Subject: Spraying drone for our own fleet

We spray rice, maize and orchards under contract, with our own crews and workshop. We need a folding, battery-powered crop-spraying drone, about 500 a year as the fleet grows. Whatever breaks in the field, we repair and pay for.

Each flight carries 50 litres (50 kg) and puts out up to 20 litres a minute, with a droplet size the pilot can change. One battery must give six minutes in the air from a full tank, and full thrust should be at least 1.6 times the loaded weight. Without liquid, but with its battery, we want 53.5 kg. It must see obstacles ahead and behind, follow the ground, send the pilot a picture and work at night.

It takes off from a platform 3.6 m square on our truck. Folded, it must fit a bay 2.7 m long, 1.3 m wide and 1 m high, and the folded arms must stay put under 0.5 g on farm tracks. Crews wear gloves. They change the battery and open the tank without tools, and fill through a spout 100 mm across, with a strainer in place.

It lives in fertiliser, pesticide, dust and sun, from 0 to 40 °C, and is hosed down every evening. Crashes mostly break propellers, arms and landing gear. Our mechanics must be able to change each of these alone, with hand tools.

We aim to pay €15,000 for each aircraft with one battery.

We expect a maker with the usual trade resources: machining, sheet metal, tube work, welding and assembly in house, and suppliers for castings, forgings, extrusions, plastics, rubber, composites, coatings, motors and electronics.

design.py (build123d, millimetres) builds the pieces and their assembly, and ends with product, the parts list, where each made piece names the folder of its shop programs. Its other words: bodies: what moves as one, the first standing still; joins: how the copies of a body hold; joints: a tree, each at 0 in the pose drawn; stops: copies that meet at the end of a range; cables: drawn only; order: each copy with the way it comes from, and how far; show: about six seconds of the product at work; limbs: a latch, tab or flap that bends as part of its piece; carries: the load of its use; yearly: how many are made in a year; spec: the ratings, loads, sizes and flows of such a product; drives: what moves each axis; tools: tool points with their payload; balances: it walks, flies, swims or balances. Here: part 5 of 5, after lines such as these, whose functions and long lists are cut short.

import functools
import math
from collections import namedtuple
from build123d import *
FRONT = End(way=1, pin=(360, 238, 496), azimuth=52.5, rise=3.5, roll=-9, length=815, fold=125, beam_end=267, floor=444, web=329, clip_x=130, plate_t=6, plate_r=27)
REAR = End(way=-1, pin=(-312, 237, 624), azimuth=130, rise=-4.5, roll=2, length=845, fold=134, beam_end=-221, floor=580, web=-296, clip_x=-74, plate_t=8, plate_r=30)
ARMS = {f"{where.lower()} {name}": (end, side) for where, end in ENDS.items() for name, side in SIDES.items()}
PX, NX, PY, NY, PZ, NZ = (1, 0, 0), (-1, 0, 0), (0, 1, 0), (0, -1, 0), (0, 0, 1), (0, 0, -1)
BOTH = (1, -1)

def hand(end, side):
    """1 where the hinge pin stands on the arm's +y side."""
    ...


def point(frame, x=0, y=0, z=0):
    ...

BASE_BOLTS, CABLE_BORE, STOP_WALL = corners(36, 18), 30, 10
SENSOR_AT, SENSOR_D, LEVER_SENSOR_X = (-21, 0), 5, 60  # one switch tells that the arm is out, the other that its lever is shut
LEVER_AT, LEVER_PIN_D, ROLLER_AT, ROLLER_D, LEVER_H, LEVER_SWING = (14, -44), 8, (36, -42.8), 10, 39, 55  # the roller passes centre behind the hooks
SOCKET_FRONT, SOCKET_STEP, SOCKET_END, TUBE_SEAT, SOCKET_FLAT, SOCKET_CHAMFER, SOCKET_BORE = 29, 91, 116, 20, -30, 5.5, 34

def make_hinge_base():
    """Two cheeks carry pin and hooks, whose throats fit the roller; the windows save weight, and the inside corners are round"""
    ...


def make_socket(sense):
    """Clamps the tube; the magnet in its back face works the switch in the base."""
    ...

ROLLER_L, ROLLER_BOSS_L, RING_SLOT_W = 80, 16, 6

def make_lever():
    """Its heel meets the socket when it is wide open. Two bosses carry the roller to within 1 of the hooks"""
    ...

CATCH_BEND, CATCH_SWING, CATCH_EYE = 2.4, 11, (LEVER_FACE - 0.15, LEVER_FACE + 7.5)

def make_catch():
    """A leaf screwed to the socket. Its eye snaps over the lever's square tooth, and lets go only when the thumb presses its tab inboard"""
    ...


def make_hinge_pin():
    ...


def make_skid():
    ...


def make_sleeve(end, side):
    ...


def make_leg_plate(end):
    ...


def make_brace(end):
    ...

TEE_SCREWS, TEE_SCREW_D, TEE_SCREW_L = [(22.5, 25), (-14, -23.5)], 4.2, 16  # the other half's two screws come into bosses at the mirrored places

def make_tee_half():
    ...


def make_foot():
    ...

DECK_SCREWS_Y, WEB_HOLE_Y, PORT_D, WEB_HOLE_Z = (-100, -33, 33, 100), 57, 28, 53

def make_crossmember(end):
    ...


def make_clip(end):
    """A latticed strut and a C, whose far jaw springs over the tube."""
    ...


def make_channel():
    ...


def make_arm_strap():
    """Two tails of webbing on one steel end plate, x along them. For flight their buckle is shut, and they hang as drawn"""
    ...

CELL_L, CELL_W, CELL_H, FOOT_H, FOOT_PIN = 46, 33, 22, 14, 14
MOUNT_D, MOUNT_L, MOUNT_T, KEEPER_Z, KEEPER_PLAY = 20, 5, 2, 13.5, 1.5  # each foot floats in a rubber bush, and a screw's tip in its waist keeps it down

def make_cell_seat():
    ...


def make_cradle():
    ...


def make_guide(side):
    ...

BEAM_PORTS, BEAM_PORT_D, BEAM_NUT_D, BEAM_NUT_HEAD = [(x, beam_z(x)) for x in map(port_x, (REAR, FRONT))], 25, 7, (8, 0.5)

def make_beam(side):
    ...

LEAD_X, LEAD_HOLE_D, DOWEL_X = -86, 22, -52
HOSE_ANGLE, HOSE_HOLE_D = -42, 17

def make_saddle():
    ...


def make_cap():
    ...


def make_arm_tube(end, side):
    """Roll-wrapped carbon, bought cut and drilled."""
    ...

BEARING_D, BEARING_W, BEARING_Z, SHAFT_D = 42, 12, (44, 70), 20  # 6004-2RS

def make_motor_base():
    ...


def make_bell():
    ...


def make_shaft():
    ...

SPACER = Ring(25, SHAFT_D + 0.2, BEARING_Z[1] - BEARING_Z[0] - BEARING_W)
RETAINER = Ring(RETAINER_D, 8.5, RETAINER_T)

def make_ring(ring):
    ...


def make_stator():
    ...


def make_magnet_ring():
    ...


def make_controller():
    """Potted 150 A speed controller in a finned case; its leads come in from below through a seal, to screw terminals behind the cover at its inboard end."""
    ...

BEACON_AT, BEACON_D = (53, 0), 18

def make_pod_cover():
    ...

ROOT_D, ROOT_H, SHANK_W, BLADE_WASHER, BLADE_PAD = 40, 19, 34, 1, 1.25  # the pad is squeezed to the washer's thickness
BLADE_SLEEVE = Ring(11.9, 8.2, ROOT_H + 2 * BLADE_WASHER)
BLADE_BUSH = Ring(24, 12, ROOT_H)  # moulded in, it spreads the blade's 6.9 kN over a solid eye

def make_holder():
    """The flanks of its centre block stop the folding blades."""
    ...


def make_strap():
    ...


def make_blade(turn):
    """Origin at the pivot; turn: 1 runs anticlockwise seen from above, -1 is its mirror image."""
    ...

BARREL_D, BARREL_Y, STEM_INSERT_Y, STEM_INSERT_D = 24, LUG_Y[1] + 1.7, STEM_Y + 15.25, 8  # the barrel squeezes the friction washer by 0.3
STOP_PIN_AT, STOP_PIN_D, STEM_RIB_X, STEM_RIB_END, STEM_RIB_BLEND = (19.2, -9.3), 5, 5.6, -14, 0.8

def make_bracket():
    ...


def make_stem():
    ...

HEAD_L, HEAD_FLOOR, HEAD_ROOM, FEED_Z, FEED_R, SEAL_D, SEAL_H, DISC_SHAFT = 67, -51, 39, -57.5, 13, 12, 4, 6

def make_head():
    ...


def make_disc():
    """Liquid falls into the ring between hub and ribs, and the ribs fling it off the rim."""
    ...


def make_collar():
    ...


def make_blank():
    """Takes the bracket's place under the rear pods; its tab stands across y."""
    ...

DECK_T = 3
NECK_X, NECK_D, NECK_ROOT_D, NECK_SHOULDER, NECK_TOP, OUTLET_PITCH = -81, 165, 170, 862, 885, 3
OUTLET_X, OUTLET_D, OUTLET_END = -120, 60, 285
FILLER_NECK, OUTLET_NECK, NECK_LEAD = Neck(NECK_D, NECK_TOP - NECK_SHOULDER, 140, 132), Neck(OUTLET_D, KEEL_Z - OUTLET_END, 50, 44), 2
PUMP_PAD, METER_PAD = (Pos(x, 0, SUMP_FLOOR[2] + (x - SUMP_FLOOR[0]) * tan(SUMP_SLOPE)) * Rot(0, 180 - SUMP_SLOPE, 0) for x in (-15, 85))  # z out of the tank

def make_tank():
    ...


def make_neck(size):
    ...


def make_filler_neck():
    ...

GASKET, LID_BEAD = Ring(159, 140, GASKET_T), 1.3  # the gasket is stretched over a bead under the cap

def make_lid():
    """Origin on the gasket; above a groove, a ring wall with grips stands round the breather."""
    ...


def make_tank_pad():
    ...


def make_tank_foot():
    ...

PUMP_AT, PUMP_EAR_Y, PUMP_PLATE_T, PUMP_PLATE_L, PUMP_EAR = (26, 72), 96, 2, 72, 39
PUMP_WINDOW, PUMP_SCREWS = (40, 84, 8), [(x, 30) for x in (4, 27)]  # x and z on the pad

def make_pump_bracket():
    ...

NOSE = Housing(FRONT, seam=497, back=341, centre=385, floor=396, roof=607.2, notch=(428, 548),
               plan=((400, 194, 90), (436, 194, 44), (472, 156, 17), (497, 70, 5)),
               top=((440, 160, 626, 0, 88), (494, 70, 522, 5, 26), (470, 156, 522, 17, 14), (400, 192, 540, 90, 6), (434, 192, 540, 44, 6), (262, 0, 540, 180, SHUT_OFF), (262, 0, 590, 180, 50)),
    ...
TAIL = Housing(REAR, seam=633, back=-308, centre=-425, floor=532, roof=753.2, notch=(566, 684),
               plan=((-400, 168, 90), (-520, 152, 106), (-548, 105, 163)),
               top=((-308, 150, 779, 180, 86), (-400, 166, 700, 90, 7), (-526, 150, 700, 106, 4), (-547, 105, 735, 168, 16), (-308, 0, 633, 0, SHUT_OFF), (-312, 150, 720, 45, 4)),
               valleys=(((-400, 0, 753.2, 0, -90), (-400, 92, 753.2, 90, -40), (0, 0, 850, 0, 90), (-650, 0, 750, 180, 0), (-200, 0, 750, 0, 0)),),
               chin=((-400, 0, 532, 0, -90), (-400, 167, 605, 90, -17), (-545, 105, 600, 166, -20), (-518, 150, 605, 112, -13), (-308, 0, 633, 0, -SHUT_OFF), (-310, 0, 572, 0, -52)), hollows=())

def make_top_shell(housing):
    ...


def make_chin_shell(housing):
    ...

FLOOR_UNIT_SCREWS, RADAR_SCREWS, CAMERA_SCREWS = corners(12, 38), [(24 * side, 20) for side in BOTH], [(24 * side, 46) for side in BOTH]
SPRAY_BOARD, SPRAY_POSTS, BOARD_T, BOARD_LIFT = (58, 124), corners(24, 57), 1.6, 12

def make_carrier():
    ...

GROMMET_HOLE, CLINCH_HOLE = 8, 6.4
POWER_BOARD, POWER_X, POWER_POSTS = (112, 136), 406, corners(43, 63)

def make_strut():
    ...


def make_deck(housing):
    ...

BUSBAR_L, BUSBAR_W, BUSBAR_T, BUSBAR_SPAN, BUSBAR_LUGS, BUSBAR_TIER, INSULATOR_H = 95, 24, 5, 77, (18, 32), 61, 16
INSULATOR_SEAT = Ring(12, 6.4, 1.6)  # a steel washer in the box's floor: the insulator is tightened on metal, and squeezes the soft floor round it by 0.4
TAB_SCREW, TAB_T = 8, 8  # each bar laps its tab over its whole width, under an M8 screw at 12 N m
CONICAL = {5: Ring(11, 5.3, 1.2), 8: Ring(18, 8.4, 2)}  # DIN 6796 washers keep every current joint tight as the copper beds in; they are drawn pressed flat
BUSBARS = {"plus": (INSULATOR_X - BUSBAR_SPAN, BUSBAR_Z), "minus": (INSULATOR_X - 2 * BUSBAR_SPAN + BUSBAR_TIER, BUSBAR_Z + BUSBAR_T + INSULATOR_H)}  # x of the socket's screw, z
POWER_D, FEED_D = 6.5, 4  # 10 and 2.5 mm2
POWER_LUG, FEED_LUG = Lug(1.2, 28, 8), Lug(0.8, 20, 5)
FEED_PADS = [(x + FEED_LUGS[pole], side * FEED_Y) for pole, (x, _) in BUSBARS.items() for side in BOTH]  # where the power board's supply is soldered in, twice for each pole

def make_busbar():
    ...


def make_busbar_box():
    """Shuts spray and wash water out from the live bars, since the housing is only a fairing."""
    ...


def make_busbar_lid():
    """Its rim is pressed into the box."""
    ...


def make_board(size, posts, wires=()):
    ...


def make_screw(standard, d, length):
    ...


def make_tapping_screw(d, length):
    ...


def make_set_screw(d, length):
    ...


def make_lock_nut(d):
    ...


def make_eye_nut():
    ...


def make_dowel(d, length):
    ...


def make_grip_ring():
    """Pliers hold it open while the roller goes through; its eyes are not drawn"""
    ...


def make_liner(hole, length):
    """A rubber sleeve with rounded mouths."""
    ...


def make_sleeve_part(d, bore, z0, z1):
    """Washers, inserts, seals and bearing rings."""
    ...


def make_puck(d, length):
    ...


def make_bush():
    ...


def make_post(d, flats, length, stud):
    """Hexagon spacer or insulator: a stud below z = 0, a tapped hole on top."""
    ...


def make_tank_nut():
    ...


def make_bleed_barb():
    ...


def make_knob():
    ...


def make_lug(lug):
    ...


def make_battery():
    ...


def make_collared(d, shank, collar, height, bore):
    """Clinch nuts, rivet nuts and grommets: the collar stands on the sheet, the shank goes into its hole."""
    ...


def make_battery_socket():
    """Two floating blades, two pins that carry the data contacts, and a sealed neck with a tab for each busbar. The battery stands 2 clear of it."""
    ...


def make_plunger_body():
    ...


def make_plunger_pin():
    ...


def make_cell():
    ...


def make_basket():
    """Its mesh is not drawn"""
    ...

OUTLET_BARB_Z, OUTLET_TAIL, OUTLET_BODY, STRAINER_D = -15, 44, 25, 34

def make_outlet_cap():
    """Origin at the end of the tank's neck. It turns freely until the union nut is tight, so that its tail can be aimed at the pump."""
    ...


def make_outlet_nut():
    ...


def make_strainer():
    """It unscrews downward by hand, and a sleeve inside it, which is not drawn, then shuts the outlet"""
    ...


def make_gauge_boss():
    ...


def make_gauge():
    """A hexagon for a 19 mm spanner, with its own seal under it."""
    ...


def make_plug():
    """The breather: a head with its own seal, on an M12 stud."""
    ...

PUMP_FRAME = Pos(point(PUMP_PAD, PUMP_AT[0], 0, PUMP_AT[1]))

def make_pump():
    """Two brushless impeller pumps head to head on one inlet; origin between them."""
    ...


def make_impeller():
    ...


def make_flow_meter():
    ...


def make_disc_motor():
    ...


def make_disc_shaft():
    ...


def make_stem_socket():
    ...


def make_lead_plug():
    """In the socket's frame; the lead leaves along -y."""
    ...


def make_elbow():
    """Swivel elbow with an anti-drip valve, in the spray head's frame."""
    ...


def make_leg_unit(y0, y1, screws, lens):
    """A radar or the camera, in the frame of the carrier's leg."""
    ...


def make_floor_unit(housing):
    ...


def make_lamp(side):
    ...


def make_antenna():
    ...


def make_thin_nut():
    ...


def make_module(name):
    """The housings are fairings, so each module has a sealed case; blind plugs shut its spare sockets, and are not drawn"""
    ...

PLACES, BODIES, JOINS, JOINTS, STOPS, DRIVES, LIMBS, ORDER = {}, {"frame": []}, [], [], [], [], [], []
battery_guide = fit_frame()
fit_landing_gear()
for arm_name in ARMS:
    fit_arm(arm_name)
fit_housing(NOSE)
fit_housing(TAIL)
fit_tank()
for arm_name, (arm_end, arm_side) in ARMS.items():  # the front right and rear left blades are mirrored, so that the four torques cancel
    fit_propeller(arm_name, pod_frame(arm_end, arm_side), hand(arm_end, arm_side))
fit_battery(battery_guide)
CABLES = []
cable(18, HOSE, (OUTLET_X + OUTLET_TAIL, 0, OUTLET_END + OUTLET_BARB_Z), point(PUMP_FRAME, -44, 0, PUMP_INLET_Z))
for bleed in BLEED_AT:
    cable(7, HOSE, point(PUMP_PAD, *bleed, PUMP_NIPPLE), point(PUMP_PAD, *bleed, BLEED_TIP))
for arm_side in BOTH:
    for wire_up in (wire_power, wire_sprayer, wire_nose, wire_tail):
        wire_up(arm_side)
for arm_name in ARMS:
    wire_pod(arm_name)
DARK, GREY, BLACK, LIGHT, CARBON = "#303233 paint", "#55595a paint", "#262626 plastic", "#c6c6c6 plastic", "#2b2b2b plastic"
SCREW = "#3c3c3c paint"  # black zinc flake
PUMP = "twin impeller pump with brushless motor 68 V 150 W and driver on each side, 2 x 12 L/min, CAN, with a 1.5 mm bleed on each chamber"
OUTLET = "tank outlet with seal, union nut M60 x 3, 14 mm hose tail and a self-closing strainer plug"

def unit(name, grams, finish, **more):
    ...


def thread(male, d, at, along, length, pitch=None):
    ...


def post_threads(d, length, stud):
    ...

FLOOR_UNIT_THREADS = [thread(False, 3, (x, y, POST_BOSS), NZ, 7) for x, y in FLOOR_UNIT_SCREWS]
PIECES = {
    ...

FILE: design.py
    "Outlet nut": unit(OUTLET, 25, BLACK, material="PP", threads=[thread(False, OUTLET_D, (0, 0, 0), PZ, 17, OUTLET_PITCH)]),
    "Strainer": unit(OUTLET, 20, BLACK, material="PP", threads=[thread(True, STRAINER_D, (0, 0, 0), NZ, 9, 1.5)]),
    "Breather": unit("tank breather valve, M12 stud with seal", 5, BLACK, material="PP", threads=[thread(True, 12, (0, 0, 0), NZ, 13)]),
    "Twin pump": unit(PUMP, 1050, "#2e2e2e plastic", threads=[thread(False, 5, point(PUMP_FRAME.inverse() * PUMP_PAD, x, side * PUMP_EAR_Y, z), (0, -side, 0), 10) for x, z in PUMP_SCREWS for side in BOTH]),
    "Pump rotor": unit(PUMP, 70, BLACK),
    "Flow meter": unit("two-channel electromagnetic flow meter 0.25 to 20 L/min, 12 V, IP67", 140, BLACK),
    "Battery": unit("lithium battery 18S 68.4 V 34 Ah, 340 A and 510 A for 10 s, cased, with protection board, thermistors, precharge and switch", 16500, "#242424 paint"),
    "Battery socket": unit("sealed battery connector 100 V, 350 A and 550 A for 10 s, with floating blades, data contacts and M8 terminals with steel threads", 220, BLACK,
                           threads=[thread(False, TAB_SCREW, (x, 0, z), NZ, TAB_T) for x, z in BUSBARS.values()]),
    "Plunger body": unit("self-clinching spring plunger, 5 mm pin", 12, "stainless steel"),
    "Plunger pin": unit("self-clinching spring plunger, 5 mm pin", 8, BLACK),
    "Insulator": unit("standoff insulator M5 x 16", 7, "#8a2a1c plastic", threads=post_threads(5, INSULATOR_H, 7)),
    "Ring lug": unit("tinned copper ring lug 10 mm2 M5", 4, "zinc steel"),
    "Feed lug": unit("tinned copper ring lug 2.5 mm2 M5", 1.5, "zinc steel"),
    "Obstacle radar": unit("obstacle radar 24 GHz 12 V 3 W, CAN, IP67", 70, "#6e6e6e plastic", threads=[thread(False, 3, (x, y, 0), PZ, 7) for x, y in RADAR_SCREWS]),
    "Camera": unit("pilot camera 1080p 12 V 2 W, IP67", 35, BLACK, threads=[thread(False, 3, (x, y, 0), PZ, 7) for x, y in CAMERA_SCREWS]),
    "Terrain radar": unit("terrain radar 24 GHz 12 V 2 W, CAN, IP67", 95, BLACK, threads=FLOOR_UNIT_THREADS),
    "Status lamp": unit("downward status lamp 12 V 0.5 W with breather, IP67", 60, BLACK, threads=FLOOR_UNIT_THREADS),
    "Lamp left": unit("twin LED spotlight 12 V 5 W, left", 40, "#3a3a3a plastic"),
    "Lamp right": unit("twin LED spotlight 12 V 5 W, right", 40, "#3a3a3a plastic"),
    "Satellite antenna": unit("satellite positioning antenna, M12 stud, IP67", 30, LIGHT, threads=[thread(True, 12, (0, 0, 0), NZ, 12)]),
    "Thin nut M12": {"bought": "ISO4035 M12", "finish": "stainless steel"},
    "Flight controller": unit("flight controller 12 V 5 W, damped, IP67, with sealed sockets", 110, BLACK),
    "Radio": unit("control and video radio 12 V 6 W with built-in aerials, IP67, with sealed sockets", 115, BLACK),
    "Satellite receiver": unit("dual-antenna RTK receiver 12 V 2 W, IP67, with sealed sockets", 60, BLACK),
    "Clinch nut M5": {"bought": "CLINCH M5"},
    "Grommet": unit("push-in rubber grommet 8 mm, 4 mm bore", 1, "black rubber", material="rubber EPDM"),
    "Insert M4": {"bought": "INSERT M4x8"},
    "Board standoff": {"bought": "STANDOFF M3x12"},
    "Tapping screw": {"bought": "TAPPING 4.2x16", "finish": SCREW},
    "Button screw M3x5": {"bought": "ISO7380 M3x5", "finish": SCREW},
    "Button screw M3x6": {"bought": "ISO7380 M3x6", "finish": SCREW},
    "Button screw M3x8": {"bought": "ISO7380 M3x8", "finish": SCREW},
    "Button screw M4x8": {"bought": "ISO7380 M4x8", "finish": SCREW},
    "Button screw M4x10": {"bought": "ISO7380 M4x10", "finish": SCREW},
    "Button screw M4x12": {"bought": "ISO7380 M4x12", "finish": SCREW},
    "Button screw M4x30": {"bought": "ISO7380 M4x30", "finish": SCREW},
    "Button screw M5x10": {"bought": "ISO7380 M5x10", "finish": SCREW},
    "Button screw M5x12": {"bought": "ISO7380 M5x12", "finish": SCREW},
    "Button screw M5x16": {"bought": "ISO7380 M5x16", "finish": SCREW},
    "Button screw M5x45": {"bought": "ISO7380 M5x45", "finish": SCREW},
    "Button screw M6x12": {"bought": "ISO7380 M6x12", "finish": SCREW},
    "Button screw M6x16": {"bought": "ISO7380 M6x16", "finish": SCREW},
    "Button screw M8x16": {"bought": "ISO7380 M8x16", "finish": SCREW},
    "Button screw M8x20": {"bought": "ISO7380 M8x20", "finish": SCREW},
    "Cap screw M3x6": {"bought": "ISO4762 M3x6", "finish": SCREW},
    "Cap screw M3x10": {"bought": "ISO4762 M3x10", "finish": SCREW},
    "Cap screw M4x10": {"bought": "ISO4762 M4x10", "finish": SCREW},
    "Cap screw M5x12": {"bought": "ISO4762 M5x12", "finish": SCREW},
    "Cap screw M5x16": {"bought": "ISO4762 M5x16", "finish": SCREW},
    "Cap screw M5x20": {"bought": "ISO4762 M5x20", "finish": SCREW},
    "Cap screw M5x40": {"bought": "ISO4762 M5x40", "finish": SCREW},
    "Cap screw M6x12": {"bought": "ISO4762 M6x12", "finish": SCREW},
    "Cap screw M6x16": {"bought": "ISO4762 M6x16", "finish": SCREW},
    "Cap screw M8x25": {"bought": "ISO4762 M8x25", "finish": SCREW},
    "Cap screw M8x35": {"bought": "ISO4762 M8x35", "finish": SCREW},
    "Countersunk screw M5x10": {"bought": "ISO10642 M5x10", "finish": SCREW},
    "Dowel 5x12": {"bought": "ISO2338 5x12"},
    "Dowel 5x8": {"bought": "ISO2338 5x8"},
    "Lock nut M5": {"bought": "ISO7040 M5", "finish": SCREW},
    "Lock nut M10": {"bought": "ISO7040 M10", "finish": SCREW},
    "Post M4x70": unit("aluminium hexagon spacer M4 x 70, male-female", 8, "aluminium", threads=post_threads(4, 70, 8)),
    "Post M4x80": unit("aluminium hexagon spacer M4 x 80, male-female", 9, "aluminium", threads=post_threads(4, 80, 8)),
    "Post M4x110": unit("aluminium hexagon spacer M4 x 110, male-female", 13, "aluminium", threads=post_threads(4, 110, 8)),
}
for piece_name, piece in PIECES.items():
    if "bought" not in piece:
        piece["folder"] = piece_name.lower().replace(" ", "_").replace("-", "_")


def copies(piece, shape):
    return [at * shape for at in PLACES[piece]]


if __name__ == "__main__":
    assembly = Compound(children=[
        *copies("Front crossmember", make_crossmember(FRONT)),  # Front crossmember
        *copies("Rear crossmember", make_crossmember(REAR)),  # Rear crossmember
        *copies("Side beam left", make_beam(1)),  # Side beam left
        *copies("Side beam right", make_beam(-1)),  # Side beam right
        *copies("Battery cradle", make_cradle()),  # Battery cradle
        *copies("Battery guide left", make_guide(1)),  # Battery guide left
        *copies("Battery guide right", make_guide(-1)),  # Battery guide right
        *copies("Clip channel", make_channel()),  # Clip channel
        *copies("Lower clip", make_clip(FRONT)),  # Lower clip
        *copies("Upper clip", make_clip(REAR)),  # Upper clip
        *copies("Skid", make_skid()),  # Skid
        *copies("Front leg plate", make_leg_plate(FRONT)),  # Front leg plate
        *copies("Rear leg plate", make_leg_plate(REAR)),  # Rear leg plate
        *copies("Front leg sleeve left", make_sleeve(FRONT, 1)),  # Front leg sleeve left
        *copies("Front leg sleeve right", make_sleeve(FRONT, -1)),  # Front leg sleeve right
        *copies("Rear leg sleeve left", make_sleeve(REAR, 1)),  # Rear leg sleeve left
        *copies("Rear leg sleeve right", make_sleeve(REAR, -1)),  # Rear leg sleeve right
        *copies("Foot sleeve", make_foot()),  # Foot sleeve
        *copies("Front brace", make_brace(FRONT)),  # Front brace
        *copies("Rear brace", make_brace(REAR)),  # Rear brace
        *copies("T-clamp half", make_tee_half()),  # T-clamp half
        *copies("Hinge base", make_hinge_base()),  # Hinge base
        *copies("Arm socket A", make_socket(1)),  # Arm socket A
        *copies("Arm socket B", make_socket(-1)),  # Arm socket B
        *copies("Latch lever", make_lever()),  # Latch lever
        *copies("Lever catch", make_catch()),  # Lever catch
        *copies("Hinge pin", make_hinge_pin()),  # Hinge pin
        *copies("Motor saddle", make_saddle()),  # Motor saddle
        *copies("Saddle cap", make_cap()),  # Saddle cap
        *copies("Motor base", make_motor_base()),  # Motor base
        *copies("Bell", make_bell()),  # Bell
        *copies("Motor shaft", make_shaft()),  # Motor shaft
        *copies("Bearing spacer", make_ring(SPACER)),  # Bearing spacer
        *copies("Retainer", make_ring(RETAINER)),  # Retainer
        *copies("Pod cover", make_pod_cover()),  # Pod cover
        *copies("Blanking plate", make_blank()),  # Blanking plate
        *copies("Blade holder", make_holder()),  # Blade holder
        *copies("Blade strap", make_strap()),  # Blade strap
        *copies("Blade sleeve", make_ring(BLADE_SLEEVE)),  # Blade sleeve
        *copies("Blade bush", make_ring(BLADE_BUSH)),  # Blade bush
        *copies("Blade anticlockwise", make_blade(1)),  # Blade anticlockwise
        *copies("Blade clockwise", make_blade(-1)),  # Blade clockwise
        *copies("Tube collar", make_collar()),  # Tube collar
        *copies("Atomiser bracket", make_bracket()),  # Atomiser bracket
        *copies("Stem", make_stem()),  # Stem
        *copies("Spray head", make_head()),  # Spray head
        *copies("Atomiser disc", make_disc()),  # Atomiser disc
        *copies("Cell seat", make_cell_seat()),  # Cell seat
        *copies("Tank", make_tank()),  # Tank
        *copies("Filler neck", make_filler_neck()),  # Filler neck
        *copies("Outlet neck", make_neck(OUTLET_NECK)),  # Outlet neck
        *copies("Tank foot", make_tank_foot()),  # Tank foot
        *copies("Filler cap", make_lid()),  # Filler cap
        *copies("Cap gasket", make_ring(GASKET)),  # Cap gasket
        *copies("Pump bracket", make_pump_bracket()),  # Pump bracket
        *copies("Nose upper shell", make_top_shell(NOSE)),  # Nose upper shell
        *copies("Nose lower shell", make_chin_shell(NOSE)),  # Nose lower shell
        *copies("Tail upper shell", make_top_shell(TAIL)),  # Tail upper shell
        *copies("Tail lower shell", make_chin_shell(TAIL)),  # Tail lower shell
        *copies("Nose deck", make_deck(NOSE)),  # Nose deck
        *copies("Tail deck", make_deck(TAIL)),  # Tail deck
        *copies("Tail strut", make_strut()),  # Tail strut
        *copies("Sensor carrier", make_carrier()),  # Sensor carrier
        *copies("Busbar", make_busbar()),  # Busbar
        *copies("Busbar box", make_busbar_box()),  # Busbar box
        *copies("Busbar lid", make_busbar_lid()),  # Busbar lid
        *copies("Power board", make_board(POWER_BOARD, POWER_POSTS, FEED_PADS)),  # Power board
        *copies("Spray board", make_board(SPRAY_BOARD, SPRAY_POSTS)),  # Spray board
        *copies("Tank pad", make_tank_pad()),  # Tank pad
        *copies("Arm tube front left", make_arm_tube(FRONT, 1)),  # Arm tube front left
        *copies("Arm tube front right", make_arm_tube(FRONT, -1)),  # Arm tube front right
        *copies("Arm tube rear left", make_arm_tube(REAR, 1)),  # Arm tube rear left
        *copies("Arm tube rear right", make_arm_tube(REAR, -1)),  # Arm tube rear right
        *copies("Stator", make_stator()),  # Stator
        *copies("Magnet ring", make_magnet_ring()),  # Magnet ring
        *copies("Bearing outer ring", make_sleeve_part(BEARING_D, 27.1, 0, BEARING_W)),  # Bearing outer ring
        *copies("Bearing inner ring", make_sleeve_part(27, SHAFT_D, 0, BEARING_W)),  # Bearing inner ring
        *copies("Speed controller", make_controller()),  # Speed controller
        *copies("Position lamp", make_puck(BEACON_D - 0.1, 18)),  # Position lamp
        *copies("Blade washer", make_sleeve_part(36, 12.1, 0, BLADE_WASHER)),  # Blade washer
        *copies("Blade pad", make_sleeve_part(36, 12.1, 0, BLADE_PAD)),  # Blade pad
        *copies("Lever pivot", make_dowel(LEVER_PIN_D, 60)),  # Lever pivot
        *copies("Latch roller", make_dowel(ROLLER_D, ROLLER_L)),  # Latch roller
        *copies("Roller clip", make_grip_ring()),  # Roller clip
        *copies("Stem stop", make_dowel(STOP_PIN_D, 30)),  # Stem stop
        *copies("Stop screw", make_set_screw(10, 10)),  # Stop screw
        *copies("Beam nut", make_collared(BEAM_NUT_D, 8.5, *BEAM_NUT_HEAD, 5)),  # Beam nut
        *copies("Port grommet", make_collared(PORT_D + 0.2, 3, 32, 1, 26)),  # Port grommet
        *copies("Beam grommet", make_collared(BEAM_PORT_D + 0.2, 3, 27.6, 1, 23.4)),  # Beam grommet
        *copies("Web grommet", make_collared(PORT_D + 0.2, 8, 32, 1, 26)),  # Web grommet
        *copies("Lead grommet", make_sleeve_part(LEAD_HOLE_D + 0.2, LEAD_HOLE_D - 2, 0, 15)),  # Lead grommet
        *copies("Base liner", make_liner(CABLE_BORE, 9)),  # Base liner
        *copies("Socket liner", make_liner(SOCKET_BORE, 6)),  # Socket liner
        *copies("Hose grommet", make_liner(HOSE_HOLE_D, 6)),  # Hose grommet
        *copies("Sealing screw", make_screw("ISO4762", 3, 16)),  # Sealing screw
        *copies("Hinge bush", make_bush()),  # Hinge bush
        *copies("Arm switch", make_puck(SENSOR_D, 10)),  # Arm switch
        *copies("Lever switch", make_puck(SENSOR_D, 4.5)),  # Lever switch
        *copies("Magnet", make_puck(4, 3)),  # Magnet
        *copies("Wave washer", make_sleeve_part(16, 8.4, 0, 0.5)),  # Wave washer
        *copies("Washer M10", make_sleeve_part(20, 10.5, 0, 2)),  # Washer M10
        *copies("Washer M6", make_ring(INSULATOR_SEAT)),  # Washer M6
        *copies("Conical washer M5", make_ring(CONICAL[5])),  # Conical washer M5
        *copies("Conical washer M8", make_ring(CONICAL[8])),  # Conical washer M8
        *copies("Eye nut", make_eye_nut()),  # Eye nut
        *copies("Arm strap", make_arm_strap()),  # Arm strap
        *copies("Friction washer", make_sleeve_part(BARREL_D, 6.2, 0, 2)),  # Friction washer
        *copies("Clamp knob", make_knob()),  # Clamp knob
        *copies("Stem insert", make_collared(STEM_INSERT_D, 8, 12, 1, 6)),  # Stem insert
        *copies("Stem socket", make_stem_socket()),  # Stem socket
        *copies("Lead plug", make_lead_plug()),  # Lead plug
        *copies("Disc motor", make_disc_motor()),  # Disc motor
        *copies("Disc motor shaft", make_disc_shaft()),  # Disc motor shaft
        *copies("Shaft seal", make_sleeve_part(SEAL_D + 0.2, DISC_SHAFT, 0, SEAL_H)),  # Shaft seal
        *copies("Feed elbow", make_elbow()),  # Feed elbow
        *copies("Weighing cell", make_cell()),  # Weighing cell
        *copies("Foot bush", make_collared(MOUNT_D + 0.2, MOUNT_L, 26, MOUNT_T, FOOT_PIN - 0.2)),  # Foot bush
        *copies("Tank nut", make_tank_nut()),  # Tank nut
        *copies("Bleed barb", make_bleed_barb()),  # Bleed barb
        *copies("Filler basket", make_basket()),  # Filler basket
        *copies("Gauge boss", make_gauge_boss()),  # Gauge boss
        *copies("Level gauge", make_gauge()),  # Level gauge
        *copies("Outlet cap", make_outlet_cap()),  # Outlet cap
        *copies("Outlet nut", make_outlet_nut()),  # Outlet nut
        *copies("Strainer", make_strainer()),  # Strainer
        *copies("Breather", make_plug()),  # Breather
        *copies("Twin pump", make_pump()),  # Twin pump
        *copies("Pump rotor", make_impeller()),  # Pump rotor
        *copies("Flow meter", make_flow_meter()),  # Flow meter
        *copies("Battery", make_battery()),  # Battery
        *copies("Battery socket", make_battery_socket()),  # Battery socket
        *copies("Plunger body", make_plunger_body()),  # Plunger body
        *copies("Plunger pin", make_plunger_pin()),  # Plunger pin
        *copies("Insulator", make_post(5, 14, INSULATOR_H, 7)),  # Insulator
        *copies("Ring lug", make_lug(POWER_LUG)),  # Ring lug
        *copies("Feed lug", make_lug(FEED_LUG)),  # Feed lug
        *copies("Obstacle radar", make_leg_unit(-5, 33, RADAR_SCREWS, False)),  # Obstacle radar
        *copies("Camera", make_leg_unit(33.5, 54, CAMERA_SCREWS, True)),  # Camera
        *copies("Terrain radar", make_floor_unit(NOSE)),  # Terrain radar
        *copies("Status lamp", make_floor_unit(TAIL)),  # Status lamp
        *copies("Lamp left", make_lamp(1)),  # Lamp left
        *copies("Lamp right", make_lamp(-1)),  # Lamp right
        *copies("Satellite antenna", make_antenna()),  # Satellite antenna
        *copies("Thin nut M12", make_thin_nut()),  # Thin nut M12
        *copies("Flight controller", make_module("Flight controller")),  # Flight controller
        *copies("Radio", make_module("Radio")),  # Radio
        *copies("Satellite receiver", make_module("Satellite receiver")),  # Satellite receiver
        *copies("Clinch nut M5", make_collared(CLINCH_HOLE, 0.9, 8.7, 2, 5)),  # Clinch nut M5
        *copies("Grommet", make_collared(GROMMET_HOLE + 0.2, DECK_T + 1, 11, 2, FEED_D)),  # Grommet
        *copies("Insert M4", make_sleeve_part(5, 4, -8, 0)),  # Insert M4
        *copies("Board standoff", make_sleeve_part(4.2, 3, 0, BOARD_LIFT)),  # Board standoff
        *copies("Tapping screw", make_tapping_screw(TEE_SCREW_D, TEE_SCREW_L)),  # Tapping screw
        *copies("Button screw M3x5", make_screw("ISO7380", 3, 5)),  # Button screw M3x5
        *copies("Button screw M3x6", make_screw("ISO7380", 3, 6)),  # Button screw M3x6
        *copies("Button screw M3x8", make_screw("ISO7380", 3, 8)),  # Button screw M3x8
        *copies("Button screw M4x8", make_screw("ISO7380", 4, 8)),  # Button screw M4x8
        *copies("Button screw M4x10", make_screw("ISO7380", 4, 10)),  # Button screw M4x10

        *copies("Button screw M4x12", make_screw("ISO7380", 4, 12)),  # Button screw M4x12
        *copies("Button screw M4x30", make_screw("ISO7380", 4, 30)),  # Button screw M4x30
        *copies("Button screw M5x10", make_screw("ISO7380", 5, 10)),  # Button screw M5x10
        *copies("Button screw M5x12", make_screw("ISO7380", 5, 12)),  # Button screw M5x12
        *copies("Button screw M5x16", make_screw("ISO7380", 5, 16)),  # Button screw M5x16
        *copies("Button screw M5x45", make_screw("ISO7380", 5, 45)),  # Button screw M5x45
        *copies("Button screw M6x12", make_screw("ISO7380", 6, 12)),  # Button screw M6x12
        *copies("Button screw M6x16", make_screw("ISO7380", 6, 16)),  # Button screw M6x16
        *copies("Button screw M8x16", make_screw("ISO7380", 8, 16)),  # Button screw M8x16
        *copies("Button screw M8x20", make_screw("ISO7380", 8, 20)),  # Button screw M8x20
        *copies("Cap screw M3x6", make_screw("ISO4762", 3, 6)),  # Cap screw M3x6
        *copies("Cap screw M3x10", make_screw("ISO4762", 3, 10)),  # Cap screw M3x10
        *copies("Cap screw M4x10", make_screw("ISO4762", 4, 10)),  # Cap screw M4x10
        *copies("Cap screw M5x12", make_screw("ISO4762", 5, 12)),  # Cap screw M5x12
        *copies("Cap screw M5x16", make_screw("ISO4762", 5, 16)),  # Cap screw M5x16
        *copies("Cap screw M5x20", make_screw("ISO4762", 5, 20)),  # Cap screw M5x20
        *copies("Cap screw M5x40", make_screw("ISO4762", 5, 40)),  # Cap screw M5x40
        *copies("Cap screw M6x12", make_screw("ISO4762", 6, 12)),  # Cap screw M6x12
        *copies("Cap screw M6x16", make_screw("ISO4762", 6, 16)),  # Cap screw M6x16
        *copies("Cap screw M8x25", make_screw("ISO4762", 8, 25)),  # Cap screw M8x25
        *copies("Cap screw M8x35", make_screw("ISO4762", 8, 35)),  # Cap screw M8x35
        *copies("Countersunk screw M5x10", make_screw("ISO10642", 5, 10)),  # Countersunk screw M5x10
        *copies("Dowel 5x12", make_dowel(5, 12)),  # Dowel 5x12
        *copies("Dowel 5x8", make_dowel(5, 8)),  # Dowel 5x8
        *copies("Lock nut M5", make_lock_nut(5)),  # Lock nut M5
        *copies("Lock nut M10", make_lock_nut(10)),  # Lock nut M10
        *copies("Post M4x70", make_post(4, 7, 70, 8)),  # Post M4x70
        *copies("Post M4x80", make_post(4, 7, 80, 8)),  # Post M4x80
        *copies("Post M4x110", make_post(4, 7, 110, 8)),  # Post M4x110
    ])


def spinning(turns):
    """Rotors, discs and pumps, each the way that it runs."""
    rotors = {f"{arm} rotor": 360 * turns * hand(*ARMS[arm]) for arm in ARMS}
    return {**{drive["joint"]: -1080 * turns for drive in DRIVES}, "right pump": 1080 * turns, **rotors}


RELEASED = {name: angle for joint in JOINTS if joint["name"].endswith("fold") for name, angle in joint["after"].items() if "clip" not in name}
FOLDING = {f"{arm} fold": 70 if end is FRONT else 15 for arm, (end, _) in ARMS.items()}
CATCHES = {f"{arm} catch": CATCH_SWING for arm in ARMS}
SHOW = [{"move": CATCHES, "seconds": 0.2}, {"move": RELEASED, "seconds": 0.7}, {"move": FOLDING, "seconds": 0.9}, {"move": dict.fromkeys(FOLDING, 0), "seconds": 0.9},
        {"move": dict.fromkeys(RELEASED, 0), "seconds": 0.7}, {"move": dict.fromkeys(CATCHES, 0), "seconds": 0.2},
        {"move": spinning(4), "seconds": 3, "steady": True}]

product = {
    "name": "Crop-spraying quadcopter, 50 litres",
    "yearly": 500,
    "pieces": PIECES,
    "bodies": BODIES,
    "joins": JOINS,
    "joints": JOINTS,
    "stops": STOPS,
    "limbs": LIMBS,
    "drives": DRIVES,
    "tools": [{"on": "Tank-1", "at": [-50, 0, 600], "payload_kg": 50}],
    "balances": True,
    # Rail         source                                     loads, and the cable that reaches each
    # 68.4 V       battery, 340 A and 510 A for 10 s,         4 speed controllers (150 A; each draws 50 A hovering at 113 kg and is held to 125 A at full thrust): two 10 mm2 leads through each hinge and tube.
    #              by socket (350 A, 550 A) and busbars       With the sprayer that is 230 A hovering. The flight controller stops the sprayer while the rotors draw over 470 A,
    #                                                         so that 500 A is the most, and holds the sum to 340 A after 10 s.
    #                                                         Each drives its motor by three 10 mm2 phase leads (73 A hovering, 94 A rated, 141 A at most), senses the rotor by its back voltage, feeds the pod's lamp and reads its lever's switch
    # 68.4 V       busbars, two 2.5 mm2 leads a pole,         2 pump motors (2.2 A, 4.9 A at most; 5 A fuse) and 4 disc motors (5.5 A at full flow, held to 7 A; 8 A fuse), 26 A in all, each with its driver
    #              to the power board                         built in and a fuse of its own: one four-core lead each, 0.5 mm2 for the supply, with the spray bus
    # 12 V 1 A     two converters, "flight" and "spare",      left trunk: flight controller, and from it the RTK receiver, rear radar, status lamp, rear weighing cell and rear arm switches
    #              each with a 1 A fuse, joined by diodes
    # 12 V 1 A     converter "radio", with a 1 A fuse         right trunk: radio, with the camera's video pair
    # 12 V 1 A     converter "nose", on the nose's 1 A fuse   camera; spray board, and from it both radars, front weighing cells, flow meter, level gauge and front arm switches (3.3 V)
    # 12 V 1 A     converter "lamp", on the same fuse         two spotlights, switched by the spray board
    # The speed controllers have a CAN bus of their own, and each a PWM line as well. Pumps, discs and the nose's sensors are on the spray board's bus; that board talks to the flight controller
    # by a serial line through 10 k resistors. There are no brakes or fans. The pilot's stop disarms the motors. An open arm or lever switch prevents arming; in flight it only warns,
    # as the battery's protection board does. The battery's own switch cuts every rail.
    "cables": CABLES,
    "order": ORDER,
    "show": SHOW,
    "carries": [{"on": ["Tank-1"], "newtons": 500}],
    "spec": {"grams": 53500,
             "volts": 68.4, "flows": [{"of": "water", "bar": 0.06, "in": [NECK_X, 0, NECK_SHOULDER], "out": [OUTLET_X + OUTLET_TAIL - 3, 0, OUTLET_END + OUTLET_BARB_Z], "bore": 8}]},
}
